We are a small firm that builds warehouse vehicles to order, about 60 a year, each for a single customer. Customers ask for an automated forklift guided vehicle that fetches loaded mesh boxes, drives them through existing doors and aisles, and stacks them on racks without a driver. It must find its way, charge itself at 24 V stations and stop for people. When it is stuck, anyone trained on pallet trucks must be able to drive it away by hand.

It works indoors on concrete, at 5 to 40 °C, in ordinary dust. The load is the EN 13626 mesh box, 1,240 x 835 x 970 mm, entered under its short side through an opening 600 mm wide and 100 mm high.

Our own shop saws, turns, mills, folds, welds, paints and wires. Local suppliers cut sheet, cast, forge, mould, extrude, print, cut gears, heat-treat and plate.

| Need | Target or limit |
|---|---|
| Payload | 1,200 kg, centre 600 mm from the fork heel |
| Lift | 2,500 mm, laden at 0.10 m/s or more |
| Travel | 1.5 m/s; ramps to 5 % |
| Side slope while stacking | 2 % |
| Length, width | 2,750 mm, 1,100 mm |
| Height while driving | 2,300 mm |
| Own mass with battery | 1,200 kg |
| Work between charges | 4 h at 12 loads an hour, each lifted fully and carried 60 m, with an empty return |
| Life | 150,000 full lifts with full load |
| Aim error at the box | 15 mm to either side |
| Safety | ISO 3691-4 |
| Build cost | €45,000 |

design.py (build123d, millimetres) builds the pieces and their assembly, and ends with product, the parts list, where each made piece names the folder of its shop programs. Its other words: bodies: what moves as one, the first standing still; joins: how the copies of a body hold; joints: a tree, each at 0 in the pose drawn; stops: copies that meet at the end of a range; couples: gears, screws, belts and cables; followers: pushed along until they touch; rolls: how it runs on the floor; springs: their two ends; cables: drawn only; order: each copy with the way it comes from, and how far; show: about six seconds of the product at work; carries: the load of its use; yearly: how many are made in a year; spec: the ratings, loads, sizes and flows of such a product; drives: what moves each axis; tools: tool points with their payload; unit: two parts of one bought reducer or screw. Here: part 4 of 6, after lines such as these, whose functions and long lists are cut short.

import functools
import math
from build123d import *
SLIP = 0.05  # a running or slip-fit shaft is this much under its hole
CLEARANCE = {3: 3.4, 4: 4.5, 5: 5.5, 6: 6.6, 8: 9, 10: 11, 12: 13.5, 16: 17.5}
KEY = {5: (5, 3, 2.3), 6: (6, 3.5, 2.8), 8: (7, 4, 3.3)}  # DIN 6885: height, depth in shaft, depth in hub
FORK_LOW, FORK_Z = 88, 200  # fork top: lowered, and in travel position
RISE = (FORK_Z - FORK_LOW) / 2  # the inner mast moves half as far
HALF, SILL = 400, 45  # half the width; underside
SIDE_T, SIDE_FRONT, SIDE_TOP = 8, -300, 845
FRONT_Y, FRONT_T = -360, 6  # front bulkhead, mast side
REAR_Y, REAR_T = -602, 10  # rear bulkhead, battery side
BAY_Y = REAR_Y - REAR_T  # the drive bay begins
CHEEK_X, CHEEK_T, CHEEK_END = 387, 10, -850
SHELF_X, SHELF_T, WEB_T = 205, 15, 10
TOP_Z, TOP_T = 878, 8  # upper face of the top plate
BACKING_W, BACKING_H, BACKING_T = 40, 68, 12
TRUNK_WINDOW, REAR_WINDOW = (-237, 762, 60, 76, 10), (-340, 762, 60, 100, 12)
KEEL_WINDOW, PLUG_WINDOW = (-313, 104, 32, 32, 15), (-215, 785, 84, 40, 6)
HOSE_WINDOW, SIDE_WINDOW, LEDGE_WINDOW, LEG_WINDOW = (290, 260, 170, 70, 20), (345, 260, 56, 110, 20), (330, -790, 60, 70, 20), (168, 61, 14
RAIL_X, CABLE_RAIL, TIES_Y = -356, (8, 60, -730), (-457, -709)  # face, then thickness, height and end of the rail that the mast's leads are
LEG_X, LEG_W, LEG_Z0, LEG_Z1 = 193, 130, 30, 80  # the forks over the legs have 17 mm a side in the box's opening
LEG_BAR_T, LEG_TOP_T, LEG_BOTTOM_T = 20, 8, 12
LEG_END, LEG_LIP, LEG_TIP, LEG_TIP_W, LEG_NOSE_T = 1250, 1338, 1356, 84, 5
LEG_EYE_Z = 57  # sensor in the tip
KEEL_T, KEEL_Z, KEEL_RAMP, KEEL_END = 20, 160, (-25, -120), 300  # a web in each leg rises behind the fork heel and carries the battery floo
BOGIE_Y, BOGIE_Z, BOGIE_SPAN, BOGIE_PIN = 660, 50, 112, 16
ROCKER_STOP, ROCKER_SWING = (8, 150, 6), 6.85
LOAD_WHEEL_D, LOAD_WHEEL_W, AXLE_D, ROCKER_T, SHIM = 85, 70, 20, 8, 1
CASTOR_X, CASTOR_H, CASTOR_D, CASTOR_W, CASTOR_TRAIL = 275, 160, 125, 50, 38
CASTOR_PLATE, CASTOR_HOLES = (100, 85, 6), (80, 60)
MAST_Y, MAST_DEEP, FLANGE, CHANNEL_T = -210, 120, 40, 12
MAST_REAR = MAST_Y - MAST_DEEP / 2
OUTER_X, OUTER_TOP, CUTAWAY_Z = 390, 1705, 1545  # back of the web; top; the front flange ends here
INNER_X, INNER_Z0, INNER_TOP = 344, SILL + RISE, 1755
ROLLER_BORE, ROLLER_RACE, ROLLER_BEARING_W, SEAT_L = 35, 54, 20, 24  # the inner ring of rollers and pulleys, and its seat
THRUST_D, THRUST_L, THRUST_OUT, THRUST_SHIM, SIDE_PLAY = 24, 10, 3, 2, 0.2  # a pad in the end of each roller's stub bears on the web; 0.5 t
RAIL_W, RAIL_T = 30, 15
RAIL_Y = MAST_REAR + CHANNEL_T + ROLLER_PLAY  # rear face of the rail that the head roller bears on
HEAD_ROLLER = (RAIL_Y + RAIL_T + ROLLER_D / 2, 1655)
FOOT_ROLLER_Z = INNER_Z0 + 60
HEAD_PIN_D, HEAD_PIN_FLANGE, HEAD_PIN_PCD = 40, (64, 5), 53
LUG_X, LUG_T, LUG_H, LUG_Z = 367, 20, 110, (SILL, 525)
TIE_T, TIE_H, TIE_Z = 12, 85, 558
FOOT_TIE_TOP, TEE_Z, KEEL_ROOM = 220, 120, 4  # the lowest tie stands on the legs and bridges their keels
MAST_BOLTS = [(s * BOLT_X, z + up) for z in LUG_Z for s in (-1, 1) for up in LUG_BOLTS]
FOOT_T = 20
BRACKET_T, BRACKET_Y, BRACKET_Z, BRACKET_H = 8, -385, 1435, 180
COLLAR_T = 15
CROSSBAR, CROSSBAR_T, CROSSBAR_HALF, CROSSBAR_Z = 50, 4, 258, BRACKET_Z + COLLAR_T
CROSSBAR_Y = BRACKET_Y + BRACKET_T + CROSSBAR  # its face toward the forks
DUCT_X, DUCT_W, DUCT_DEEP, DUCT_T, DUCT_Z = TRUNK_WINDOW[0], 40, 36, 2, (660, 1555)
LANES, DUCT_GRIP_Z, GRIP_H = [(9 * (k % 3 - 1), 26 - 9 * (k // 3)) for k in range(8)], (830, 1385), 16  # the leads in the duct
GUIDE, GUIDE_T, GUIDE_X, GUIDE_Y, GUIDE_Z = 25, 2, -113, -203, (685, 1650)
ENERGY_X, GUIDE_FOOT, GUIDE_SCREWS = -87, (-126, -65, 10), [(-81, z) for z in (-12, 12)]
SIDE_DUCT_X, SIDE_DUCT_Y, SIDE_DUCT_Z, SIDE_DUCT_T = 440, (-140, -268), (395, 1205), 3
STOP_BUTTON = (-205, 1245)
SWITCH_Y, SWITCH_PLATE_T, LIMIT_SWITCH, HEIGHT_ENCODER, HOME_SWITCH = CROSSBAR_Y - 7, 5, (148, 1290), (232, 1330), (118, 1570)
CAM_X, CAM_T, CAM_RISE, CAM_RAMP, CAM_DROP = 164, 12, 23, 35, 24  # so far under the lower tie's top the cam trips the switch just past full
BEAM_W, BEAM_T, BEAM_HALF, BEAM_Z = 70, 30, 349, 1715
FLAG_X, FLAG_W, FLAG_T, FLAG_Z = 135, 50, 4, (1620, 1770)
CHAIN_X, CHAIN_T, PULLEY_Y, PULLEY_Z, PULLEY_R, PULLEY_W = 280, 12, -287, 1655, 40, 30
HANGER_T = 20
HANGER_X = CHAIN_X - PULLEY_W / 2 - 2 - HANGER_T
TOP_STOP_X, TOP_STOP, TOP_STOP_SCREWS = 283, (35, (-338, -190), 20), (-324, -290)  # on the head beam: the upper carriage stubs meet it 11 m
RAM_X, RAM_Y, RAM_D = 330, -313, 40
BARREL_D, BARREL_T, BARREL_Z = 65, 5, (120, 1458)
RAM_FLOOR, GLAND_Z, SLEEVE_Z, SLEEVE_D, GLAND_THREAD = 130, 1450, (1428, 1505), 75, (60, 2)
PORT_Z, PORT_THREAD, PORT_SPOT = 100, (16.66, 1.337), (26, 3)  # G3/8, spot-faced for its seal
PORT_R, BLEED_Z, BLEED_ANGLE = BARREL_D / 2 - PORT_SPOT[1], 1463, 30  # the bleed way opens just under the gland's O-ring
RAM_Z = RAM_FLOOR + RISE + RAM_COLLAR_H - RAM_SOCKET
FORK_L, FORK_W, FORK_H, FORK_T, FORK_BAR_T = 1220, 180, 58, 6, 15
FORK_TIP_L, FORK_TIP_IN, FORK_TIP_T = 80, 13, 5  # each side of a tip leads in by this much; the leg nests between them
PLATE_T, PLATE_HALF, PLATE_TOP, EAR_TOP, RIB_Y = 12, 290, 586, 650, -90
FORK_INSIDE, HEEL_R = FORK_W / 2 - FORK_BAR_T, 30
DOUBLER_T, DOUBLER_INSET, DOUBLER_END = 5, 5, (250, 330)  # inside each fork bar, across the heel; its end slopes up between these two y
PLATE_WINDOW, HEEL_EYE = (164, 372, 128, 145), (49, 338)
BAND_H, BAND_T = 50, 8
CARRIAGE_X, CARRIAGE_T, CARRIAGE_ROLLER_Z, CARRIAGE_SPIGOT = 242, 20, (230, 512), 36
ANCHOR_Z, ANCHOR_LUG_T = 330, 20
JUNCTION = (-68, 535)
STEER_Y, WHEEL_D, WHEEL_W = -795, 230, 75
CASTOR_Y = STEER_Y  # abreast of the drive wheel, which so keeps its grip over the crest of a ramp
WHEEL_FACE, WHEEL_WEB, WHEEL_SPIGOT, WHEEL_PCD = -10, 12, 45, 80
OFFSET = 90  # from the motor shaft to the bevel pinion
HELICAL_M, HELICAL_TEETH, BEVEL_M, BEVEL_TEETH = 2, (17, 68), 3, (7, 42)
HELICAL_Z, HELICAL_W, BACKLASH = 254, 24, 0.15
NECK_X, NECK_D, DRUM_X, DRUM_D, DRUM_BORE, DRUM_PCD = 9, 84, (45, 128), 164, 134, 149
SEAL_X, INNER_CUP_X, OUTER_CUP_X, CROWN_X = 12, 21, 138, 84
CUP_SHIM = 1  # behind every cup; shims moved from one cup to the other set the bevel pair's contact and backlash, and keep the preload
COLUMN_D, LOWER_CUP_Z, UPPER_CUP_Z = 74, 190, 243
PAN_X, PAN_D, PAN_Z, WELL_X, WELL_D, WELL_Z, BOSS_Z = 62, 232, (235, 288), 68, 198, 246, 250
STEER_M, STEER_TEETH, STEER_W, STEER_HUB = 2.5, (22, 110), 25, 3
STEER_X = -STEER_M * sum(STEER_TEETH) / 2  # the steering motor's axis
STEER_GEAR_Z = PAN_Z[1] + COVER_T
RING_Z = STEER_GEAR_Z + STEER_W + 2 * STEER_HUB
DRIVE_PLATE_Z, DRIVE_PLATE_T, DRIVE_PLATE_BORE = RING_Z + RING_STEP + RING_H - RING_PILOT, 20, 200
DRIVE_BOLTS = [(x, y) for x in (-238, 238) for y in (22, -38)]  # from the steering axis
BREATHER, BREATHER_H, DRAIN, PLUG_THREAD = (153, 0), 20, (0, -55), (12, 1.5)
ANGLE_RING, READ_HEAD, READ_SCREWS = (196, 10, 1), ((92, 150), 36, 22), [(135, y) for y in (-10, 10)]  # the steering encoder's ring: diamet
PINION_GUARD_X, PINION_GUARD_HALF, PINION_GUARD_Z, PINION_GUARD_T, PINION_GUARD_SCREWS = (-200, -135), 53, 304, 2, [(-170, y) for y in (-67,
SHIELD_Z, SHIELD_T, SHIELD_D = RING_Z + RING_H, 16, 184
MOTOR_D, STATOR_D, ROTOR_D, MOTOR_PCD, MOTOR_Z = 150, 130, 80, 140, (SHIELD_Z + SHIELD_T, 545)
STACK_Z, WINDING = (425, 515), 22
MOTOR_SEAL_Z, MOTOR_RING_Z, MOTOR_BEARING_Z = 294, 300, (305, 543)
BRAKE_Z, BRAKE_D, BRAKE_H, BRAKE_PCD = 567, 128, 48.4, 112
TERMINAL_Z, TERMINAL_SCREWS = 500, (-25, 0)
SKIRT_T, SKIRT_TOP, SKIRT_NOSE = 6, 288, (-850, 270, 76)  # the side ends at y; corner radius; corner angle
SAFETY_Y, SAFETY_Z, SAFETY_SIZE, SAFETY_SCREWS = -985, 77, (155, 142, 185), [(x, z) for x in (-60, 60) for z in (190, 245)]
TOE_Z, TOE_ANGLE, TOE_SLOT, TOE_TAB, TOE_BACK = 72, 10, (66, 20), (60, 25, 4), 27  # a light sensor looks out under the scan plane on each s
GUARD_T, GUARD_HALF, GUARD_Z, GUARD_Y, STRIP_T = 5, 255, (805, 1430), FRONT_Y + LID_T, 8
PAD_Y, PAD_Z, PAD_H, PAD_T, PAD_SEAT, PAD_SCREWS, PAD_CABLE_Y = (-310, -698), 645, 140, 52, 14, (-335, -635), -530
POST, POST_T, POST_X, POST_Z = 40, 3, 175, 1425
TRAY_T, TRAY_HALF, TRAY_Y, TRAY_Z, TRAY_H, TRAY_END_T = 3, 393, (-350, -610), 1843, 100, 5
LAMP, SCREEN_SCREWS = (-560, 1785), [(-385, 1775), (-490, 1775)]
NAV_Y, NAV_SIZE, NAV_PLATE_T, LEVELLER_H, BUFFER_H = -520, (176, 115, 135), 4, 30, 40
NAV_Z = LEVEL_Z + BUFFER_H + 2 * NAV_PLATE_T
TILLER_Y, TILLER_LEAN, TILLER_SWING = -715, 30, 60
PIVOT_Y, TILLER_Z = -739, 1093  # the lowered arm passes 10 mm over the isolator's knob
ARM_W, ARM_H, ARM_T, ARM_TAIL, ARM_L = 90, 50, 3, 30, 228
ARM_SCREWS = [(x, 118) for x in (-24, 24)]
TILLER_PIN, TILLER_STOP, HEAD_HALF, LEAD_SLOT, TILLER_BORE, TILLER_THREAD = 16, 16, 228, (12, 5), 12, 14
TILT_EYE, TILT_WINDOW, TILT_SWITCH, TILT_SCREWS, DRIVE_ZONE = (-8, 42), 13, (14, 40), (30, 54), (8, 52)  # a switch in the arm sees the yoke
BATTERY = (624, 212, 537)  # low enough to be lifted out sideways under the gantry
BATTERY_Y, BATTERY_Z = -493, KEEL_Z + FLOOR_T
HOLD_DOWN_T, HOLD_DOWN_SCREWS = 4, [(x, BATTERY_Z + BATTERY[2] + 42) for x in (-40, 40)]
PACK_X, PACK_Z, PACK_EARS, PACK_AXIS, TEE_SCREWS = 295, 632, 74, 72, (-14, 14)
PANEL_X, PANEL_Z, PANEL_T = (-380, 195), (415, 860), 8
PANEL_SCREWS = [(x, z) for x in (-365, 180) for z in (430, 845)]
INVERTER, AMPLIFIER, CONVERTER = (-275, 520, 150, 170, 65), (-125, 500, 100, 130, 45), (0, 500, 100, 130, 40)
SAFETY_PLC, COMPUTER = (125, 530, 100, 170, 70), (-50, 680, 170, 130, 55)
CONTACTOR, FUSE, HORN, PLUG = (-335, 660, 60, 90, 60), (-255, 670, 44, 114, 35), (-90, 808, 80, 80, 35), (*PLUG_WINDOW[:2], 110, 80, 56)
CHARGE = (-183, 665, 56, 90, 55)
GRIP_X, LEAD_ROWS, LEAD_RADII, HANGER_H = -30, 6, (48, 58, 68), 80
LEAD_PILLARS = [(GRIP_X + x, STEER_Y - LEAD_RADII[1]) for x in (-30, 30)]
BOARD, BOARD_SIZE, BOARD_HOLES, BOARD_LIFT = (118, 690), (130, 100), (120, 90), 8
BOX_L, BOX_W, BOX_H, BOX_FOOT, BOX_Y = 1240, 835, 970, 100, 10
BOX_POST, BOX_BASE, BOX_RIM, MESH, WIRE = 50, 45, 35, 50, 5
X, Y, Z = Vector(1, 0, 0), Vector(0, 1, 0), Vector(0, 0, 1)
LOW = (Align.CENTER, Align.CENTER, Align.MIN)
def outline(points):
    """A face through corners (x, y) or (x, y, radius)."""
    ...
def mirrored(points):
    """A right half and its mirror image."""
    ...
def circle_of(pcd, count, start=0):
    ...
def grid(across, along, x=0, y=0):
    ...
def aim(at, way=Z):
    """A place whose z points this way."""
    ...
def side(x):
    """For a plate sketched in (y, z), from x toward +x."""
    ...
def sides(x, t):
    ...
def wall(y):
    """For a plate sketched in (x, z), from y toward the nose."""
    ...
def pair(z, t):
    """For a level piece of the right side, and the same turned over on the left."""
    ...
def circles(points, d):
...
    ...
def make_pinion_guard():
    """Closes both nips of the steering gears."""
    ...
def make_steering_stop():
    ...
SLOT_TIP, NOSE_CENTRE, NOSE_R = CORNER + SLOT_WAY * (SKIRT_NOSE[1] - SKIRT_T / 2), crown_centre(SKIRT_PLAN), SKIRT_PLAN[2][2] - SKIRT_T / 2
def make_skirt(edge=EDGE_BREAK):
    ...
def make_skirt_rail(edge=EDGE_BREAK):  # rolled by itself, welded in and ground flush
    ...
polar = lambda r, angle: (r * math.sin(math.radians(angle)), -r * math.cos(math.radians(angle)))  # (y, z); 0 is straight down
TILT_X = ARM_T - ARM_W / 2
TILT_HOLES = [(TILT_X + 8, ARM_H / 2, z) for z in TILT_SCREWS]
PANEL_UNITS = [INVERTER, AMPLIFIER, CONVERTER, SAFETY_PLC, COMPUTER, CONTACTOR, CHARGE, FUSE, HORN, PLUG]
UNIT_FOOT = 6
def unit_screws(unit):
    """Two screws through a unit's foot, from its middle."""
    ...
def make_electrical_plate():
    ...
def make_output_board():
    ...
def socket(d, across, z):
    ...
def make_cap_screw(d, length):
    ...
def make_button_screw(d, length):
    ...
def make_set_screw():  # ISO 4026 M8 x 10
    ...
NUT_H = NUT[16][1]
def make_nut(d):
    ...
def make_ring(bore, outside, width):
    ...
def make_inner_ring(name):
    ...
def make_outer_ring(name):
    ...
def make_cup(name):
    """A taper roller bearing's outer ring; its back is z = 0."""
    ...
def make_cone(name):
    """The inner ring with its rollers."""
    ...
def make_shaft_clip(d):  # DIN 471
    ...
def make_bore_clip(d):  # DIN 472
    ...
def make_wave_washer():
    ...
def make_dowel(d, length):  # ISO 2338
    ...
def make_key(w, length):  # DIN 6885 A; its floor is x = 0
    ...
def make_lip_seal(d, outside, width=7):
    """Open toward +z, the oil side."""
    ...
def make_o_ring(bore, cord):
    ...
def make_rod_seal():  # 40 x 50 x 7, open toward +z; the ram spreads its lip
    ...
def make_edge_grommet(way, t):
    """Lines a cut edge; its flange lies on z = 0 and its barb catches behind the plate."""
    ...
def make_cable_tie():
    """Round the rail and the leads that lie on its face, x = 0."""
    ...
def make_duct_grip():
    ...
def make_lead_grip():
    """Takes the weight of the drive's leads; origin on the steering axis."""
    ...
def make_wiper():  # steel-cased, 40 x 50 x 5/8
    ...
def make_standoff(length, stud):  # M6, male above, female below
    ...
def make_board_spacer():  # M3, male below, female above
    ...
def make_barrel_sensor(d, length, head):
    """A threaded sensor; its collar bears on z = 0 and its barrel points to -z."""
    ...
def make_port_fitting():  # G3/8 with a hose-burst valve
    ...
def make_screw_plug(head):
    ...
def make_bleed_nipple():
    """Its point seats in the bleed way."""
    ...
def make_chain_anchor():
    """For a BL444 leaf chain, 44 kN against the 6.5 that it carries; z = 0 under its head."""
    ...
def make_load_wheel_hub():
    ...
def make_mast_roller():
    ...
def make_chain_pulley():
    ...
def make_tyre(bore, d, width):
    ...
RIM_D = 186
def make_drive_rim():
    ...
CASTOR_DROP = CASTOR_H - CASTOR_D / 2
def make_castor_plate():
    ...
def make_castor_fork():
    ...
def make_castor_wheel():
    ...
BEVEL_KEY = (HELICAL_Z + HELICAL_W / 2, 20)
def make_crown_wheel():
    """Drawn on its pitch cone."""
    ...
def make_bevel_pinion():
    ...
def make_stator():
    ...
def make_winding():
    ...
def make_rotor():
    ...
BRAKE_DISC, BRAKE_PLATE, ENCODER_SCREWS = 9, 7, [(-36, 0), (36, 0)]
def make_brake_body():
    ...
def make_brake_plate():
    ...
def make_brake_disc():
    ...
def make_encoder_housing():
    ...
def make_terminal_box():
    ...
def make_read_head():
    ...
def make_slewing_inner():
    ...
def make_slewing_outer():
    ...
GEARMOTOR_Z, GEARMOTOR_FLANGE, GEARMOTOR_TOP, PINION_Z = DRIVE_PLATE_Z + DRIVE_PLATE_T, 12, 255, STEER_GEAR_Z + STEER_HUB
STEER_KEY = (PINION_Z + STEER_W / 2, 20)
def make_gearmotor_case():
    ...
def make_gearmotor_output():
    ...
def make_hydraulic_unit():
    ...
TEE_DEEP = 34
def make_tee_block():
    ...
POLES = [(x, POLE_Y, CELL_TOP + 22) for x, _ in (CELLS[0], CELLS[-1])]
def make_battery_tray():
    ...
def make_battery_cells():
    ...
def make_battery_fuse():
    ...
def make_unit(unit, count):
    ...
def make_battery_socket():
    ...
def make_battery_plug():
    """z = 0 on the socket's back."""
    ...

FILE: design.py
def make_heel_sensor():
    with BuildPart() as part:
        with BuildSketch():
            SlotOverall(110, 50, rotation=90)
            circles([(0, z - HEEL_EYE[1]) for _, z in HEEL_SCREWS], CLEARANCE[5])
        extrude(amount=4)
        rods([(0, 0, -8)], Z, 22, 55)
    return part.part


def make_junction_box():
    with BuildPart() as part:
        Box(58, 76, 80, align=LOW)
        fillet(part.edges().filter_by(Axis.Z), 5)
        holes([(x - JUNCTION[0], z - JUNCTION[1], 0) for x, z in JUNCTION_SCREWS], Z, CLEARANCE[5], 80)
        holes([(x - JUNCTION[0], z - JUNCTION[1], 6) for x, z in JUNCTION_SCREWS], Z, 10, 80)
    return part.part


LEVER_PIVOT, LEVER_ROLLER, LIMIT_SEAT = (58, 16), (108, 44), 30


def make_limit_switch():
    with BuildPart() as part:
        block((-19, 19), (-40, 45), (0, 35))
        fillet(part.edges().filter_by(Axis.Y), 3)
        block((-12, 12), (45, 72), (2, 30))
        holes([(-12, *LEVER_PIVOT)], X, 8.1, 14)
        holes([(2, *LEVER_PIVOT)], X, 12, 4)
        holes([(x, -30, 0) for x in (-12, 12)], Z, CLEARANCE[5], LIMIT_SEAT)
        holes([(x, -30, LIMIT_SEAT) for x in (-12, 12)], Z, 9.5, 5)
    return part.part


def make_limit_lever():
    """Clamped on its shaft at any angle, which sets the switching point."""
    with BuildPart() as part:
        with BuildSketch(Plane.YZ.offset(-16)):
            SlotCenterPoint((Vector(LEVER_PIVOT) + Vector(LEVER_ROLLER)) / 2, LEVER_ROLLER, 14)
        extrude(amount=3.9)
        rods([(-16, *LEVER_PIVOT)], X, 8, 19)
        rods([(2.1, *LEVER_PIVOT)], X, 11, 3.8)
        rods([(-16, *LEVER_ROLLER)], -X, 22, CAM_T)
    return part.part


def make_height_encoder():
    with BuildPart() as part:
        with BuildSketch():
            RectangleRounded(44, 92, 6)
            circles([(0, z) for z in (-38, 38)], CLEARANCE[5])
        extrude(amount=4)
        rods([(-25, 0, 28)], X, 50, 48)
        rods([(0, 0, 30)], Y, 10, 32)
    return part.part


def make_angle_sensor():
    with BuildPart() as part:
        with BuildSketch():
            SlotOverall(76, 16)
            circles([(x, 0) for x in (-32, 32)], CLEARANCE[4])
        extrude(amount=3)
        Cylinder(26, 20, align=LOW)
        holes([(0, 0, 0)], Z, 32.2, 20)
    return part.part


def make_pad_base():
    """x along the vehicle, z = 0 on its side."""
    with BuildPart() as part:
        block(PAD_Y, (-PAD_H / 2, PAD_H / 2), (0, PAD_T - 6))
        holes([(y, 0, 0) for y in PAD_SCREWS], Z, CLEARANCE[8], PAD_T)
        holes([(y, 0, PAD_SEAT) for y in PAD_SCREWS], Z, 16, PAD_T)
    return part.part


PAD_STRIP = ((PAD_Y[0] - 6, PAD_Y[0] - 160), (14, 40))


def make_pad_face():
    with BuildPart() as part:
        block(PAD_Y, (-PAD_H / 2, PAD_H / 2), (PAD_T - 6, PAD_T))
        fillet(part.edges().group_by(Axis.Z)[-1], 3)
        holes([(y, 0, PAD_SEAT) for y in PAD_SCREWS], Z, 16, PAD_T)
    return part.part


def make_pad_strip():
    with BuildPart() as part:
        block(*PAD_STRIP, (PAD_T, PAD_T + 2))
    return part.part


# ================================================================ bought units: tiller head; z along the arm from its end
GRIP_T, THUMB_Z, HUB_W, HUB_END, CASE_SCREW = 36, 150, 100, 160, (72, 36)


def make_tiller_head():
    with BuildPart() as part:
        with BuildSketch(Plane.XZ):  # the two loops
            add(outline([(0, 0.5, 900), *mirrored([(HEAD_HALF - 6, 10, 42), (HEAD_HALF + 4, 112, 46), (110, HUB_END - 1, 120)])]))
            for s in (-1, 1):
                add(outline([(s * 62, 112, 5), (s * 185, 48, 14), (s * 194, 90, 14), (s * 108, THUMB_Z - 20, 60), (s * 62, THUMB_Z - 20, 5)]), mode=Mode.SUBTRACT)
        extrude(amount=GRIP_T / 2, both=True)
        fillet(part.edges().group_by(Axis.Y)[0] + part.edges().group_by(Axis.Y)[-1], 14)
        for z, w, h in ((0, ARM_W + 2, ARM_H + 2), (70, HUB_W, 64), (HUB_END, HUB_W, 70)):
            with BuildSketch(Plane.XY.offset(z)):
                RectangleRounded(w, h, 12)
        loft()
        with BuildSketch():  # its spigot in the arm
            RectangleRounded(ARM_W - 2 * ARM_T - 0.4, ARM_H - 2 * ARM_T, ARM_T + 1)
        extrude(amount=-125)
        holes([(x, ARM_T - ARM_H / 2, z - ARM_L) for x, z in ARM_SCREWS], Y, 6, 15)
        for s in (-1, 1):
            holes([(s * HUB_W / 2, 0, THUMB_Z - 4)], X * s, 56, 44)
            holes([(s * CASE_SCREW[0], -GRIP_T / 2, CASE_SCREW[1])], Y, 9, 4)
    return part.part


def make_thumb_switch():
    with BuildPart() as part:
        with BuildSketch(Plane.YZ):
            add(outline([(-42, -6, 8), (0, -25, 40), (42, -6, 8), (0, 28, 30)]))
        extrude(amount=44)
        fillet(part.edges().group_by(Axis.X)[-1], 4)
    return part.part


def make_belly_button():
    with BuildPart() as part:
        for z, w, h in ((HUB_END, 118, 78), (HUB_END + 22, 116, 76), (HUB_END + 44, 92, 54)):
            with BuildSketch(Plane.XY.offset(z)):
                RectangleRounded(w, h, 22)
        loft()
        fillet(part.edges().group_by(Axis.Z)[-1], 10)
        for s in (-1, 1):
            block((s * HUB_W / 2, s * HUB_W), (-50, 50), (0, THUMB_Z + 24), Mode.SUBTRACT)
    return part.part


def make_case_screw():
    with BuildPart() as part:
        Cylinder(4, 3, align=LOW)
        socket(3, 3, 3)
    return part.part


def make_tilt_switch():
    """In the arm's corner; its face stands flush in the side wall."""
    (t, long), (y, z), top = TILT_SWITCH, TILT_EYE, ARM_H / 2 - ARM_T
    with BuildPart() as part:
        block((TILT_X, TILT_X + t), (y - 8, top), (z - long / 2, z + long / 2))
        fillet(part.edges().filter_by(Axis.Z).group_by(Axis.X)[0].sort_by(Axis.Y)[-1], ARM_T + 0.2)
        rods([(TILT_X, y, z)], -X, 12, ARM_T)
        holes([(x, top, z) for x, _, z in TILT_HOLES], -Y, 4, 10)
    return part.part


SPRING_WIRE, SPRING_R, SPRING_L = 5, 12, 80
SPRING_TIPS = (Rot(TILLER_LEAN, 0, 0) * Pos(SPRING_L / 2 - 3, ARM_H / 2 - ARM_T - SPRING_WIRE / 2, 60)).position, Vector(3 - SPRING_L / 2, *polar(56, 64))


def make_tiller_spring():
    with BuildPart() as part:
        rods([(-SPRING_L / 2, 0, 0)], X, 2 * SPRING_R + SPRING_WIRE, SPRING_L)
        holes([(-SPRING_L / 2, 0, 0)], X, 2 * SPRING_R - SPRING_WIRE, SPRING_L)
        for tip, angle in zip(SPRING_TIPS, (90 + TILLER_LEAN, -10)):
            root = Vector(tip.X, *polar(SPRING_R - 0.2, angle))
            rods([root], (tip - root).normalized(), SPRING_WIRE - 0.2, (tip - root).length)
    return part.part


# ================================================================ the load; y = 0 at its near end, z = 0 under its feet
BOX_FLOOR, FLAP_SPLIT, FLAP_TOP = BOX_FOOT + BOX_BASE, 590, 890
PLANK_W, FLOOR_BAR = 170, 36


def make_box_frame():
    w, post = BOX_W / 2 - 12, BOX_POST
    with BuildPart() as part:
        block((-w, w), (5, BOX_L - 5), (BOX_FOOT, BOX_FLOOR))
        block((10 - w, w - 10), (15, BOX_L - 15), (BOX_FOOT + 5, BOX_FLOOR), Mode.SUBTRACT)
        block((30 - w, w - 30), (60, BOX_L - 60), (BOX_FOOT, BOX_FLOOR), Mode.SUBTRACT)
        for k in (-1, 0, 1):
            block((k * (PLANK_W + FLOOR_BAR) - FLOOR_BAR / 2, k * (PLANK_W + FLOOR_BAR) + FLOOR_BAR / 2), (15, BOX_L - 15), (BOX_FOOT, BOX_FOOT + 30))
        for s in (-1, 1):
            for y, way in ((5, 1), (BOX_L - 5, -1)):
                block((s * w, s * (w - post)), (y, y + way * 4), (BOX_FLOOR, BOX_H - BOX_RIM))
                block((s * w, s * (w - 4)), (y, y + way * post), (BOX_FLOOR, BOX_H - BOX_RIM))
                for z, inset, long in ((0, 5, 170), (BOX_FOOT, 0, 210)):  # foot
                    with BuildSketch(Plane.XY.offset(z)):
                        Polygon((s * (w - inset), y + way * inset), (s * (w - 105), y + way * inset), (s * (w - 105), y + way * long), (s * (w - inset), y + way * long), align=None)
                loft(ruled=True)
        block((-BOX_W / 2, BOX_W / 2), (0, BOX_L), (BOX_H - BOX_RIM, BOX_H))
        block((4 - BOX_W / 2, BOX_W / 2 - 4), (4, BOX_L - 4), (BOX_H - BOX_RIM + 4, BOX_H), Mode.SUBTRACT)
        block((35 - BOX_W / 2, BOX_W / 2 - 35), (35, BOX_L - 35), (BOX_H - BOX_RIM, BOX_H), Mode.SUBTRACT)
    return part.part

def make_box_mesh(w, h, border):
    across, high = round((w - 2 * border) / MESH), round((h - 2 * border) / MESH)
    step = (w - 2 * border + WIRE) / across, (h - 2 * border + WIRE) / high
    gap = Wire.make_rect(step[0] - WIRE, step[1] - WIRE)
    with BuildPart() as part:
        extrude(Face(Wire.make_rect(w, h), [gap.moved(at) for at in GridLocations(*step, across, high).local_locations]), 4, dir=Z)
    return part.part


def make_box_plank():
    with BuildPart() as part:
        Box(PLANK_W - 2, BOX_L - 30, 25, align=LOW)
    return part.part


# ================================================================ places
SIDES = (1, -1)  # right, left
HERE = Location()
DRIVE = Pos(0, STEER_Y, 0)
AXLE = DRIVE * WHEEL_AXIS
LAYSHAFT = DRIVE * Pos(OFFSET, 0, 0) * Rot(0, 0, 180 / HELICAL_TEETH[1])
STEER_SHAFT = DRIVE * Pos(STEER_X, 0, 0) * Rot(0, 0, 180 / STEER_TEETH[0])
OVER = Rot(180, 0, 0)
PIVOT = Pos(0, PIVOT_Y, TILLER_Z)
ARM = PIVOT * Rot(TILLER_LEAN, 0, 0)
HEAD = ARM * Pos(0, 0, ARM_L)
NAV = Pos(0, NAV_Y, NAV_Z)
BOX = Pos(0, BOX_Y, FORK_Z - BOX_FOOT)
PACK = Pos(PACK_X, BAY_Y, PACK_Z)
PANEL_Y = BAY_Y - PANEL_T
PAD = aim((-HALF, 0, PAD_Z), -X)
SAFETY = Pos(0, SAFETY_Y, SAFETY_Z)
TOES = [Pos(NOSE_CENTRE + Z * (TOE_Z - TOE_SLOT[1] / 2)) * Rot(0, 0, s * TOE_ANGLE - 90) * Pos(NOSE_R - SKIRT_T / 2 - TOE_BACK, 0, 0) for s in SIDES]
LEGS = [s * LEG_X for s in SIDES]
WHEELS = [(x, y, z) for x in LEGS for y, z in LOAD_AXLES]
FORK_TIPS = [Pos(x + s * (FORK_W / 2 - FORK_TIP_T), FORK_L - FORK_TIP_L) * Rot(0, 0, s * math.degrees(math.atan(FORK_TIP_IN / FORK_TIP_L))) * side(min(s, 0) * FORK_TIP_T) for x in LEGS for s in SIDES]
CASTORS = [Pos(s * CASTOR_X, CASTOR_Y, CASTOR_H) for s in SIDES]
RAMS = [Pos(s * RAM_X, RAM_Y, 0) * Rot(0, 0, 90 + 90 * s) for s in SIDES]
FOOT_ROLLERS = [aim((s * FOOT_BEARING_X, MAST_Y, FOOT_ROLLER_Z), X * s) for s in SIDES]
PULLEYS = [aim((s * PULLEY_BEARING_X, PULLEY_Y, PULLEY_Z), X * s) * Rot(0, 0, 90 - 90 * s) for s in SIDES]
CARRIAGE_ROLLERS = [aim((s * CARRIAGE_BEARING_X, MAST_Y, z), X * s) for z in CARRIAGE_ROLLER_Z for s in SIDES]
HEAD_ROLLERS = [aim((s * HEAD_BEARING_X, *HEAD_ROLLER), -X * s) * Rot(0, 0, 90 + 90 * s) for s in SIDES]
ROLLERS = FOOT_ROLLERS + CARRIAGE_ROLLERS + HEAD_ROLLERS
ANCHORS = [(s * CHAIN_X, y, z, t) for y, z, t in ((PULLEY_Y - PULLEY_R, BRACKET_Z, COLLAR_T), (PULLEY_Y + PULLEY_R, ANCHOR_Z, ANCHOR_LUG_T)) for s in SIDES]  # x, y, and the plate that holds it
STOPS = [aim((s * OUTER_X, *STOP_BUTTON), X * s) for s in SIDES]
LAMPS = [aim((s * TRAY_HALF, *LAMP), X * s) for s in SIDES]
LIMIT = aim((LIMIT_SWITCH[0], SWITCH_Y, LIMIT_SWITCH[1]), Y) * Rot(0, 0, 180)
SLEEVES = [at * Pos(0, 0, SLEEVE_Z[0]) * Rot(0, 0, -s * BLEED_ANGLE) for s, at in zip(SIDES, RAMS)]
CROSSBAR_MID = CROSSBAR_Z + CROSSBAR / 2
CLAMPS = [(s * POST_X, CROSSBAR_MID) for s in SIDES]
SOCKETS = {INVERTER: 9, AMPLIFIER: 8, CONVERTER: 6, SAFETY_PLC: 21, COMPUTER: 14, CONTACTOR: 4, CHARGE: 4, FUSE: 8, HORN: 1, PLUG: 4}
BOX_IN = BOX_W / 2 - 16
MESH_H = BOX_H - BOX_RIM - BOX_FLOOR


def on_panel(x, z, out=0):
    return wall(PANEL_Y - out) * Pos(x, z, 0)


def lined(way, y, t):
    """A grommet in a bulkhead's window, pushed in from the nose."""
    return wall(y) * Pos(*way[:2]) * make_edge_grommet(way, t)


def screws(points, way, screw, place=HERE):
    return [place * aim(p, way) * screw for p in points]


def facing(points, y):
    return [(x, y, z) for x, z in points]


if __name__ == "__main__":
    for name, make in list(globals().items()):
        if name.startswith("make_") and make.__module__ == __name__:
            globals()[name] = functools.cache(make)  # each piece is built once
    cap, button = make_cap_screw, make_button_screw
    assembly = Compound(children=[
        # chassis
        *[at * make_side_plate() for at in sides(HALF - SIDE_T, SIDE_T)],  # Side plate
        wall(FRONT_Y) * make_front_bulkhead(),  # Front bulkhead-1
        *[wall(FRONT_Y - FRONT_T) * Pos(s * BACKING_X, z + BACKING_Z) * Rot(0, 0, 90 - 90 * s) * make_backing_pad() for s in SIDES for z in LUG_Z],  # Backing pad
        Pos(RAIL_X, FRONT_Y - FRONT_T, REAR_WINDOW[1] - 1) * make_cable_rail(),  # Cable rail-1
        wall(REAR_Y) * make_rear_bulkhead(),  # Rear bulkhead-1
        Pos(0, (FRONT_Y - FRONT_T + REAR_Y) / 2, KEEL_Z) * make_battery_floor(),  # Battery floor-1
        *[Pos(s * (BATTERY[0] / 2 + 11), BATTERY_Y, BATTERY_Z) * make_battery_stop() for s in SIDES],  # Battery stop
        *[Pos(0, FRONT_Y - FRONT_T - 10, BATTERY_Z + z) * Rot(0, 0, 90) * make_battery_stop() for z in (0, BATTERY[2] - 70)],  # Battery stop
        *[at * make_drive_cheek() for at in sides(CHEEK_X, CHEEK_T)],  # Drive cheek
        *[at * make_castor_shelf() for at in pair(CASTOR_H, SHELF_T)],  # Castor shelf
        *[at * make_drive_ledge() for at in pair(DRIVE_PLATE_Z - SHELF_T, SHELF_T)],  # Drive ledge
        *[at * make_ledge_web() for at in sides(SHELF_X + 10, WEB_T)],  # Ledge web
        Pos(0, 0, TOP_Z - TOP_T) * make_top_plate(),  # Top plate-1
        *[side(x + dx) * make_leg_bar() for x in LEGS for dx in (-LEG_W / 2, LEG_W / 2 - LEG_BAR_T)],  # Leg bar
        *[Pos(x, 0, LEG_Z1 - LEG_TOP_T) * make_leg_top() for x in LEGS],  # Leg top
        *[Pos(x, 0, LEG_Z0) * make_leg_bottom() for x in LEGS],  # Leg bottom
        *[side(x - KEEL_T / 2) * make_leg_keel() for x in LEGS],  # Leg keel
        *[Pos(s * (LEG_X - LEG_W / 2 + LEG_BAR_T + ROCKER_STOP[0] / 2), BOGIE_Y, LEG_Z1 - LEG_TOP_T) * make_rocker_stop() for s in SIDES],  # Rocker stop
        *[Pos(x, 0, 0) * make_leg_nose() for x in LEGS],  # Leg nose
        *[aim((x, LEG_TIP, LEG_EYE_Z), Y) * make_barrel_sensor(18, 45, 4) for x in LEGS],  # Leg tip sensor
        # load wheels and castors
        *[Pos(x, BOGIE_Y, BOGIE_Z) * at * make_rocker_plate() for x in LEGS for at in sides(ROCKER_X, ROCKER_T)],  # Rocker plate
        *[aim((x - LEG_W / 2, BOGIE_Y, BOGIE_Z), X) * make_rocker_pin() for x in LEGS],  # Rocker pin
        *[aim((x + s * LEG_W / 2, BOGIE_Y, BOGIE_Z), X * s) * make_shaft_clip(BOGIE_PIN) for x in LEGS for s in SIDES],  # Rocker circlip
        *[aim((x - ROCKER_X - ROCKER_T, y, z), X) * make_load_axle() for x, y, z in WHEELS],  # Load axle
        *[aim((x - LOAD_WHEEL_W / 2, y, z), X) * make_load_wheel_hub() for x, y, z in WHEELS],  # Load wheel hub
        *[aim((x - LOAD_WHEEL_W / 2, y, z), X) * make_tyre(60, LOAD_WHEEL_D, LOAD_WHEEL_W) for x, y, z in WHEELS],  # Load wheel tyre
        *[aim((x + s * LOAD_WHEEL_W / 2, y, z), -X * s) * make_inner_ring("6204") for x, y, z in WHEELS for s in SIDES],  # Load wheel bearing inner
        *[aim((x + s * LOAD_WHEEL_W / 2, y, z), -X * s) * make_outer_ring("6204") for x, y, z in WHEELS for s in SIDES],  # Load wheel bearing outer
        *[aim((x + s * LOAD_WHEEL_W / 2, y, z), X * s) * make_ring(20.2, 28, SHIM) for x, y, z in WHEELS for s in SIDES],  # Shim ring
        *[at * make_castor_plate() for at in CASTORS],  # Castor plate
        *[at * make_castor_fork() for at in CASTORS],  # Castor fork
        *[at * aim((0, CASTOR_TRAIL, -CASTOR_DROP), X) * make_castor_wheel() for at in CASTORS],  # Castor wheel
        *[s for at in CASTORS for s in screws(level(grid(*CASTOR_HOLES), -CASTOR_PLATE[2]), -Z, cap(8, 20), at)],  # Castor screw
        # outer mast
        Pos(OUTER_X, MAST_Y, SILL) * make_outer_upright_right(),  # Outer upright right-1
        Pos(-OUTER_X, MAST_Y, SILL) * make_outer_upright_left(),  # Outer upright left-1
        wall(FRONT_Y + TIE_T) * Pos(0, TIE_Z + TIE_H / 2) * make_mast_tie(),  # Mast tie-1
        wall(FRONT_Y + TIE_T) * make_foot_tie(),  # Foot tie-1
        *[Pos(0, 0, z) * at * make_mast_lug() for z in LUG_Z for at in sides(LUG_X, LUG_T)],  # Mast lug
        *[at * make_cylinder_foot() for at in pair(SILL, FOOT_T)],  # Cylinder foot
        *[at * make_head_bracket() for at in pair(BRACKET_Z, BRACKET_H)],  # Head bracket
        *[at * make_cylinder_collar() for at in pair(BRACKET_Z, COLLAR_T)],  # Cylinder collar
        aim((0, CROSSBAR_Y - CROSSBAR / 2, CROSSBAR_MID), X) * make_crossbar(),  # Crossbar-1
        wall(GUARD_Y + GUARD_T + STRIP_T) * make_guard_strip(),  # Guard strip-1
        wall(SWITCH_Y) * make_switch_plate(),  # Switch plate-1
        wall(SWITCH_Y) * make_home_switch_tab(),  # Home switch tab-1
        Pos(DUCT_X, CROSSBAR_Y, DUCT_Z[0]) * make_cable_duct(),  # Cable duct-1
        wall(CROSSBAR_Y + GUIDE_FOOT[2]) * Pos(0, CROSSBAR_MID) * make_guide_pad(),  # Guide pad-1
        Pos(GUIDE_X, GUIDE_Y, GUIDE_Z[0]) * make_chain_guide(),  # Chain guide-1
        aim((GUIDE_X, CROSSBAR_Y + 2 * GUIDE_FOOT[2], CROSSBAR_MID), Y) * make_guide_arm(),  # Guide arm-1
        wall(CROSSBAR_Y + 2 * GUIDE_FOOT[2]) * Pos(0, CROSSBAR_MID) * make_guide_foot(),  # Guide foot-1
        *screws([(x, CROSSBAR_Y + 2 * GUIDE_FOOT[2] + 1.6, CROSSBAR_MID + z) for x, z in GUIDE_SCREWS], Y, cap(8, 20)),  # Guide screw
        *screws([(x, CROSSBAR_Y + 2 * GUIDE_FOOT[2], CROSSBAR_MID + z) for x, z in GUIDE_SCREWS], Y, make_ring(8.4, 16, 1.6)),  # Guide washer
        *[at * make_sensor_duct() for at in pair(SIDE_DUCT_Z[0], SIDE_DUCT_Z[1] - SIDE_DUCT_Z[0])],  # Sensor duct
        *screws(facing(MAST_BOLTS, FRONT_Y - FRONT_T - BACKING_T), -Y, cap(10, 35)),  # Mast bolt
        *[at * make_head_pin() for at in HEAD_ROLLERS],  # Head pin
        *[aim((s * (OUTER_X + HEAD_PIN_FLANGE[1]), y, z), X * s) * button(6, 16) for s in SIDES for y, z in HEAD_PIN_SCREWS],  # Head pin screw
        # inner mast
        *[Pos(s * INNER_X, MAST_Y, INNER_Z0) * Rot(0, 0, 90 - 90 * s) * make_inner_upright() for s in SIDES],  # Inner upright
        *[Pos(s * (INNER_X + RAIL_W / 2), RAIL_Y + RAIL_T / 2, RAIL_Z) * Rot(0, 0, 90 - 90 * s) * make_roller_rail() for s in SIDES],  # Roller rail
        wall(MAST_REAR + CHANNEL_T) * make_lower_tie(),  # Lower tie-1
        side(CAM_X) * make_limit_cam(),  # Limit cam-1
        Pos(0, BEAM_Y, BEAM_Z) * make_head_beam(),  # Head beam-1
        Pos(FLAG_X, 0, 0) * wall(MAST_REAR + FLAG_T) * make_switch_flag(),  # Switch flag-1
        *[at * make_pulley_hanger() for at in sides(HANGER_X, HANGER_T)],  # Pulley hanger
        *[at * make_foot_stub() for at in FOOT_ROLLERS],  # Foot stub
        *[at * make_pulley_pin() for at in PULLEYS],  # Pulley pin
        *[aim((s * (HANGER_X - HEAD_PIN_FLANGE[1]), y, z), -X * s) * button(6, 16) for s in SIDES for y, z in PULLEY_SCREWS],  # Pulley pin screw
        *[Pos(s * TOP_STOP_X, 0, BEAM_Z + BEAM_T) * make_carriage_stop() for s in SIDES],  # Carriage stop
        *screws([(s * TOP_STOP_X, y, BEAM_Z + BEAM_T + TOP_STOP[2]) for s in SIDES for y in TOP_STOP_SCREWS], Z, cap(10, 45)),  # Carriage stop screw
        # rollers, pulleys and chain anchors
        *[at * make_mast_roller() for at in ROLLERS],  # Mast roller
        *[at * make_chain_pulley() for at in PULLEYS],  # Chain pulley
        *[at * make_ring(ROLLER_BORE, ROLLER_RACE, ROLLER_BEARING_W) for at in ROLLERS],  # Roller bearing inner
        *[at * make_ring(ROLLER_BORE, ROLLER_RACE, ROLLER_BEARING_W) for at in PULLEYS],  # Pulley bearing inner
        *[at * Pos(0, 0, ROLLER_BEARING_W) * make_shaft_clip(ROLLER_BORE) for at in FOOT_ROLLERS + CARRIAGE_ROLLERS + PULLEYS],  # Stub circlip
        *[at * Pos(0, 0, SEAT_L - THRUST_POCKET) * make_ring(17.1, THRUST_D - 0.2, THRUST_SHIM) for at in ROLLERS],  # Thrust shim
        *[at * Pos(0, 0, SEAT_L + THRUST_OUT - THRUST_L) * make_thrust_pad() for at in ROLLERS],  # Thrust pad
        *[Pos(x, y, z + t + NUT_H + 4) * make_chain_anchor() for x, y, z, t in ANCHORS],  # Chain anchor
        *[Pos(x, y, z + dz) * Rot(0, 0, 90) * make_nut(16) for x, y, z, t in ANCHORS for dz in (t, -NUT_H)],  # Anchor nut
        # cylinders
        *[at * Pos(0, 0, BASE_Z) * make_cylinder_base() for at in RAMS],  # Cylinder base
        *[at * Pos(0, 0, SILL) * OVER * make_end_washer() for at in RAMS],  # End washer
        *[at * aim((0, 0, SILL - 4), -Z) * cap(10, 25) for at in RAMS],  # Cylinder screw
        *[at * Pos(0, 0, BARREL_Z[0]) * make_barrel() for at in RAMS],  # Barrel
        *[at * make_head_sleeve() for at in SLEEVES],  # Head sleeve
        *[at * aim(BLEED, X) * make_bleed_nipple() for at in SLEEVES],  # Bleed nipple
        *[at * Pos(0, 0, GLAND_Z) * make_gland() for at in RAMS],  # Gland
        *[at * Pos(0, 0, GLAND_Z + GLAND_RING_Z + 2) * make_o_ring(50.2, 3) for at in RAMS],  # Gland O-ring
        *[at * Pos(0, 0, GLAND_Z + ROD_SEAL_Z + 8) * OVER * make_rod_seal() for at in RAMS],  # Rod seal
        *[at * Pos(0, 0, GLAND_Z + GLAND_L + GLAND_HEAD - WIPER_H) * make_wiper() for at in RAMS],  # Wiper
        *[at * Pos(0, 0, RAM_Z) * make_ram() for at in RAMS],  # Ram
        *[at * Pos(0, 0, RAM_FLOOR + RISE) * make_ram_collar() for at in RAMS],  # Ram collar
        *[at * aim((0, 0, RAM_FLOOR + RISE + 15), -Z) * cap(12, 40) for at in RAMS],  # Ram collar screw
        *[at * Pos(0, 0, BEAM_Z + BEAM_T) * cap(12, 55) for at in RAMS],  # Ram head screw
        *[at * aim((PORT_R, 0, PORT_Z), X) * make_port_fitting() for at in RAMS],  # Port fitting
        aim((0, FRONT_Y + TIE_T, TEE_Z), Y) * Rot(0, 0, 180) * make_tee_block(),  # Tee block-1
        *screws([(x, FRONT_Y + TIE_T + TEE_DEEP, TEE_Z) for x in TEE_SCREWS], Y, cap(6, 45)),  # Tee screw
        # carriage
        wall(0) * make_carriage_plate(),  # Carriage plate-1
        wall(BAND_T) * Pos(0, PLATE_TOP - 10 - BAND_H / 2) * make_carriage_band(),  # Carriage band-1
        *[at * make_carriage_cheek() for at in sides(CARRIAGE_X, CARRIAGE_T)],  # Carriage cheek
        *[side(x + dx) * make_fork_bar() for x in LEGS for dx in (-FORK_W / 2, FORK_INSIDE)],  # Fork bar
        *[side(x + dx) * make_fork_doubler() for x in LEGS for dx in (-FORK_INSIDE, FORK_INSIDE - DOUBLER_T)],  # Fork doubler
        *[Pos(x, 0, FORK_Z - FORK_T) * make_fork_top() for x in LEGS],  # Fork top
        *[at * make_fork_tip() for at in FORK_TIPS],  # Fork tip
        *[at * make_anchor_lug() for at in pair(ANCHOR_Z, ANCHOR_LUG_T)],  # Anchor lug
        *[at * make_carriage_stub() for at in CARRIAGE_ROLLERS],  # Carriage stub
        wall(-PLATE_T) * Pos(*HEEL_EYE) * make_heel_sensor(),  # Heel sensor-1
        *screws(facing(HEEL_SCREWS, -PLATE_T - 4), -Y, cap(5, 12)),  # Heel sensor screw
        wall(-PLATE_T) * Pos(*JUNCTION) * make_junction_box(),  # Junction box-1
        *screws(facing(JUNCTION_SCREWS, -PLATE_T - 6), -Y, cap(5, 16)),  # Junction box screw
        # gearbox and drive wheel
        DRIVE * make_gear_housing(),  # Gear housing-1
        AXLE * make_gear_side_cover(),  # Gear side cover-1
        AXLE * Pos(0, 0, COVER_RING_X + 2) * make_o_ring(129.2, 3),  # Cover O-ring-1
        *screws(level(circle_of(DRUM_PCD, 6), DRUM_X[1] + SIDE_COVER_T), Z, cap(6, 25), AXLE),  # Side cover screw
        AXLE * Pos(*DRAIN, DRUM_X[1] + SIDE_COVER_T) * make_screw_plug(6),  # Oil plug-1
        AXLE * make_wheel_shaft(),  # Wheel shaft-1
        AXLE * Pos(0, 0, SEAL_X) * make_lip_seal(35, 52),  # Wheel seal-1
        *[AXLE * at * make_cup("30206") for at in (Pos(0, 0, INNER_CUP_X), Pos(0, 0, OUTER_CUP_X) * OVER)],  # Wheel bearing cup
        *[AXLE * at * make_cone("30206") for at in (Pos(0, 0, INNER_CUP_X), Pos(0, 0, OUTER_CUP_X) * OVER)],  # Wheel bearing cone
        *[AXLE * Pos(0, 0, x) * make_ring(50.1, 61.8, CUP_SHIM) for x in (INNER_CUP_X - CUP_SHIM, OUTER_CUP_X)],  # Wheel bearing shim
        AXLE * Pos(0, 0, INNER_CONE_X[1]) * make_crown_spacer(),  # Crown spacer-1
        AXLE * make_crown_wheel(),  # Crown wheel-1
        AXLE * Pos(15 - KEY[8][1], 0, CROWN_KEY[0]) * make_key(8, CROWN_KEY[1]),  # Crown key-1
        AXLE * Pos(0, 0, OUTER_CONE_X[1]) * make_end_washer(),  # End washer-3
        AXLE * Pos(0, 0, OUTER_CONE_X[1] + 4) * cap(10, 25),  # Shaft end screw-1
        AXLE * make_drive_rim(),  # Drive wheel rim-1
        AXLE * Pos(0, 0, -WHEEL_W / 2) * make_tyre(RIM_D, WHEEL_D, WHEEL_W),  # Drive wheel tyre-1
        *screws(level(circle_of(WHEEL_PCD, 5), WHEEL_FACE - WHEEL_WEB), -Z, cap(10, 25), AXLE),  # Wheel screw
        LAYSHAFT * make_bevel_pinion(),  # Bevel pinion-1
        *[LAYSHAFT * at * make_cup("30205") for at in (Pos(0, 0, LOWER_CUP_Z), Pos(0, 0, UPPER_CUP_Z) * OVER)],  # Pinion bearing cup
        *[LAYSHAFT * at * make_cone("30205") for at in (Pos(0, 0, LOWER_CUP_Z), Pos(0, 0, UPPER_CUP_Z) * OVER)],  # Pinion bearing cone
        *[LAYSHAFT * Pos(0, 0, z) * make_ring(42.1, 51.8, CUP_SHIM) for z in (LOWER_CUP_Z - CUP_SHIM, UPPER_CUP_Z)],  # Pinion bearing shim
        LAYSHAFT * Pos(0, 0, UPPER_CUP_Z + CUP_SHIM) * make_bore_clip(52),  # Cup circlip-1
        LAYSHAFT * Pos(0, 0, LOWER_CONE_Z[1]) * make_bearing_spacer(),  # Bearing spacer-1
        LAYSHAFT * Pos(0, 0, UPPER_CONE_Z[1]) * make_gear_spacer(),  # Gear spacer-1
        LAYSHAFT * Pos(0, 0, HELICAL_Z) * make_helical_wheel(),  # Helical wheel-1
        LAYSHAFT * Pos(12.5 - KEY[8][1], 0, BEVEL_KEY[0]) * make_key(8, BEVEL_KEY[1]),  # Helical wheel key-1
        LAYSHAFT * Pos(0, 0, HELICAL_Z + HELICAL_W) * make_shaft_clip(25),  # Pinion circlip-1
        DRIVE * Pos(0, 0, PAN_Z[1]) * make_gear_cover(),  # Gear cover-1
        *screws(level(PAN_SCREWS, STEER_GEAR_Z - COUNTERBORE[1]), Z, cap(8, 35), DRIVE),  # Gear cover screw
        *screws(level(PAN_DOWELS, PAN_Z[1] - 12), Z, make_dowel(8, 24), DRIVE),  # Dowel
        DRIVE * Pos(*BREATHER, STEER_GEAR_Z) * make_screw_plug(BREATHER_H),  # Breather-1
        # steering
        DRIVE * Pos(0, 0, STEER_GEAR_Z) * make_steering_gear(),  # Steering gear-1
        DRIVE * Pos(0, 0, RING_Z) * make_slewing_inner(),  # Slewing ring inner-1
        DRIVE * Pos(0, 0, RING_Z) * make_slewing_outer(),  # Slewing ring outer-1
        *screws(level(RING_SCREWS[0], MOTOR_Z[0]), Z, cap(8, 100), DRIVE),  # Turret screw
        DRIVE * Pos(0, 0, DRIVE_PLATE_Z) * make_drive_plate(),  # Drive plate-1
        *screws(level(RING_SCREWS[1], GEARMOTOR_Z), Z, cap(10, 45), DRIVE),  # Slewing ring screw
        *screws(level(DRIVE_BOLTS, GEARMOTOR_Z), Z, cap(12, 35), DRIVE),  # Drive plate screw
        *screws(level(STOP_PINS, DRIVE_PLATE_Z), Z, make_steering_stop(), DRIVE),  # Steering stop
        *screws(level(STOP_PINS, GEARMOTOR_Z), Z, cap(12, 30), DRIVE),  # Steering stop screw
        DRIVE * Pos(0, 0, GEARMOTOR_Z) * make_read_head(),  # Steering sensor-1
        DRIVE * Pos(0, 0, GEARMOTOR_Z - ANGLE_RING[2] - ANGLE_RING[1]) * make_ring(SHIELD_D + SLIP, *ANGLE_RING[:2]),  # Steering sensor ring-1
        *screws(level(READ_SCREWS, GEARMOTOR_Z + READ_HEAD[2]), Z, cap(5, 35), DRIVE),  # Steering sensor screw
        DRIVE * Pos(STEER_X, 0, GEARMOTOR_Z) * make_gearmotor_case(),  # Steering gearmotor-1
        STEER_SHAFT * make_gearmotor_output(),  # Steering gearmotor output-1
        *screws(level(GEARMOTOR_SCREWS, GEARMOTOR_Z + GEARMOTOR_FLANGE), Z, cap(8, 30), DRIVE),  # Gearmotor screw
        STEER_SHAFT * Pos(0, 0, PINION_Z) * make_steering_pinion(),  # Steering pinion-1

        STEER_SHAFT * Pos(10 - KEY[6][1], 0, STEER_KEY[0]) * make_key(6, STEER_KEY[1]),  # Steering pinion key-1
        STEER_SHAFT * Pos(0, 0, PINION_Z) * OVER * make_shaft_clip(20),  # Steering circlip-1
        DRIVE * make_pinion_guard(),  # Pinion guard-1
        *screws(level(PINION_GUARD_SCREWS, DRIVE_PLATE_Z - PINION_GUARD_T), -Z, cap(6, 12), DRIVE),  # Pinion guard screw
        # traction motor
        DRIVE * make_lower_shield(),  # Lower shield-1
        DRIVE * Pos(0, 0, MOTOR_Z[0]) * make_motor_tube(),  # Motor tube-1
        DRIVE * make_upper_shield(),  # Upper shield-1
        *screws(level(MOTOR_SCREWS, SHIELD_Z + 6), -Z, cap(5, 20), DRIVE),  # Lower shield screw
        *screws(level(MOTOR_SCREWS, BRAKE_Z), Z, cap(5, 35), DRIVE),  # Upper shield screw
        DRIVE * Pos(0, 0, MOTOR_RING_Z + 2) * make_o_ring(75.2, 3),  # Motor O-ring-1
        DRIVE * make_stator(),  # Stator-1
        DRIVE * aim(STATOR_SCREW, Y) * make_set_screw(),  # Stator screw-1
        *[DRIVE * at * make_winding() for at in (Pos(0, 0, STACK_Z[1]), Pos(0, 0, STACK_Z[0]) * OVER)],  # Winding head
        DRIVE * make_rotor(),  # Rotor-1
        DRIVE * make_motor_shaft(),  # Motor shaft-1
        *[DRIVE * Pos(0, 0, z) * make_inner_ring("6205") for z in MOTOR_BEARING_Z],  # Motor bearing inner
        *[DRIVE * Pos(0, 0, z) * make_outer_ring("6205") for z in MOTOR_BEARING_Z],  # Motor bearing outer
        DRIVE * Pos(0, 0, WAVE_Z) * make_wave_washer(),  # Wave washer-1
        DRIVE * Pos(0, 0, MOTOR_BEARING_Z[1]) * OVER * make_bore_clip(52),  # Shield circlip-1
        DRIVE * Pos(0, 0, MOTOR_CLIP_Z) * make_shaft_clip(25),  # Rotor circlip-1
        DRIVE * Pos(0, 0, MOTOR_SEAL_Z + 7) * OVER * make_lip_seal(20, 35),  # Motor seal-1
        DRIVE * Pos(0, 0, HELICAL_Z) * make_motor_pinion(),  # Motor pinion-1
        DRIVE * Pos(7.5 - KEY[5][1], 0, PINION_KEY[0]) * make_key(5, PINION_KEY[1]),  # Motor pinion key-1
        DRIVE * Pos(0, 0, HELICAL_Z) * OVER * make_shaft_clip(15),  # Motor circlip-1
        DRIVE * Pos(0, 0, BRAKE_Z) * make_brake_body(),  # Brake body-1
        DRIVE * Pos(0, 0, BRAKE_Z) * make_brake_plate(),  # Brake plate-1
        DRIVE * Pos(0, 0, BRAKE_Z) * make_brake_disc(),  # Brake disc-1
        DRIVE * Pos(10 - KEY[6][1], 0, BRAKE_KEY[0]) * make_key(6, BRAKE_KEY[1]),  # Brake key-1
        *screws(level(BRAKE_SCREWS, BRAKE_Z + BRAKE_H), Z, cap(6, 60), DRIVE),  # Brake screw
        DRIVE * Pos(0, 0, BRAKE_Z + BRAKE_H) * make_encoder_housing(),  # Encoder housing-1
        DRIVE * Pos(0, 0, SHAFT_TOP - 13) * make_ring(20, 42, 12),  # Encoder ring-1
        *screws(level(ENCODER_SCREWS, BRAKE_Z + BRAKE_H + 3), Z, cap(4, 10), DRIVE),  # Encoder screw
        DRIVE * make_terminal_box(),  # Terminal box-1
        *screws([(0, -MOTOR_D / 2 - 8, TERMINAL_Z + dz) for dz in TERMINAL_SCREWS], -Y, cap(5, 16), DRIVE),  # Terminal box screw
        # hydraulic pack, battery and electrical plate
        PACK * make_hydraulic_unit(),  # Hydraulic unit-1
        *screws([(s * PACK_EARS, -15, 0) for s in SIDES], -Y, cap(10, 25), PACK),  # Pack screw
        Pos(0, BATTERY_Y, BATTERY_Z) * make_battery_tray(),  # Battery tray-1
        Pos(0, BATTERY_Y, BATTERY_Z) * make_battery_cells(),  # Battery cells-1
        Pos(0, BATTERY_Y, BATTERY_Z) * Pos(POLES[1]) * make_battery_fuse(),  # Battery fuse-1
        HERE * make_hold_down(),  # Hold-down-1
        *screws(facing(HOLD_DOWN_SCREWS, FRONT_Y - FRONT_T - HOLD_DOWN_T), -Y, cap(6, 10)),  # Hold-down screw
        wall(BAY_Y) * make_electrical_plate(),  # Electrical plate-1
        *screws(facing(PANEL_SCREWS, PANEL_Y), -Y, cap(8, 16)),  # Electrical plate screw
        on_panel(*INVERTER[:2]) * make_unit(INVERTER, SOCKETS[INVERTER]),  # Traction inverter-1
        on_panel(*AMPLIFIER[:2]) * make_unit(AMPLIFIER, SOCKETS[AMPLIFIER]),  # Steering amplifier-1
        on_panel(*CONVERTER[:2]) * make_unit(CONVERTER, SOCKETS[CONVERTER]),  # Converter-1
        on_panel(*SAFETY_PLC[:2]) * make_unit(SAFETY_PLC, SOCKETS[SAFETY_PLC]),  # Safety controller-1
        on_panel(*COMPUTER[:2]) * make_unit(COMPUTER, SOCKETS[COMPUTER]),  # Vehicle computer-1
        on_panel(*CONTACTOR[:2]) * make_unit(CONTACTOR, SOCKETS[CONTACTOR]),  # Main contactor-1
        on_panel(*CHARGE[:2]) * make_unit(CHARGE, SOCKETS[CHARGE]),  # Charge contactor-1
        on_panel(*FUSE[:2]) * make_unit(FUSE, SOCKETS[FUSE]),  # Fuse holder-1
        on_panel(*HORN[:2]) * make_unit(HORN, SOCKETS[HORN]),  # Horn-1
        on_panel(*PLUG[:2]) * make_battery_socket(),  # Battery socket-1
        on_panel(*PLUG[:2]) * make_battery_plug(),  # Battery plug-1
        *[on_panel(u[0] + x, u[1] + z, UNIT_FOOT) * cap(5, 12) for u in PANEL_UNITS for x, z in unit_screws(u)],  # Unit screw
        *[on_panel(x, z) * make_board_spacer() for x, z in grid(*BOARD_HOLES, *BOARD)],  # Board spacer
        on_panel(*BOARD, BOARD_LIFT) * make_output_board(),  # Output board-1
        *[on_panel(x, z, BOARD_LIFT + 1.6) * cap(3, 6) for x, z in grid(*BOARD_HOLES, *BOARD)],  # Board screw
        # grommets and strain relief
        lined(TRUNK_WINDOW, FRONT_Y - FRONT_T, FRONT_T),  # Trunk grommet-1
        lined(REAR_WINDOW, PANEL_Y, PANEL_T + REAR_T),  # Rear grommet-1
        *[lined(way, FRONT_Y - FRONT_T, FRONT_T) for way in both_sides(HOSE_WINDOW)],  # Hose grommet
        *[lined(way, BAY_Y, REAR_T) for way in both_sides(SIDE_WINDOW)],  # Side grommet
        *[lined(way, BAY_Y, REAR_T) for way in both_sides(LEG_WINDOW)],  # Leg grommet
        *[side(x + KEEL_T / 2) * Pos(*KEEL_WINDOW[:2]) * make_edge_grommet(KEEL_WINDOW, KEEL_T) for x in LEGS],  # Keel grommet
        *[Pos(*way[:2], DRIVE_PLATE_Z) * make_edge_grommet(LEDGE_WINDOW, SHELF_T) for way in both_sides(LEDGE_WINDOW)],  # Ledge grommet
        *[Pos(RAIL_X, y, REAR_WINDOW[1] - 1) * make_cable_tie() for y in TIES_Y],  # Cable tie
        *[Pos(DUCT_X, CROSSBAR_Y, z) * make_duct_grip() for z in DUCT_GRIP_Z],  # Duct grip
        *[Pos(x, y, TOP_Z - TOP_T - HANGER_H) * make_standoff(HANGER_H, 8) for x, y in LEAD_PILLARS],  # Lead pillar
        DRIVE * Pos(0, 0, TOP_Z - TOP_T - HANGER_H) * make_lead_grip(),  # Lead grip-1
        *screws(level(LEAD_PILLARS, TOP_Z - TOP_T - HANGER_H - GRIP_H), -Z, cap(6, 25)),  # Lead grip screw
        # skirt and personnel scanner
        HERE * make_skirt(),  # Skirt-1
        HERE * make_skirt_rail(),  # Skirt rail-1
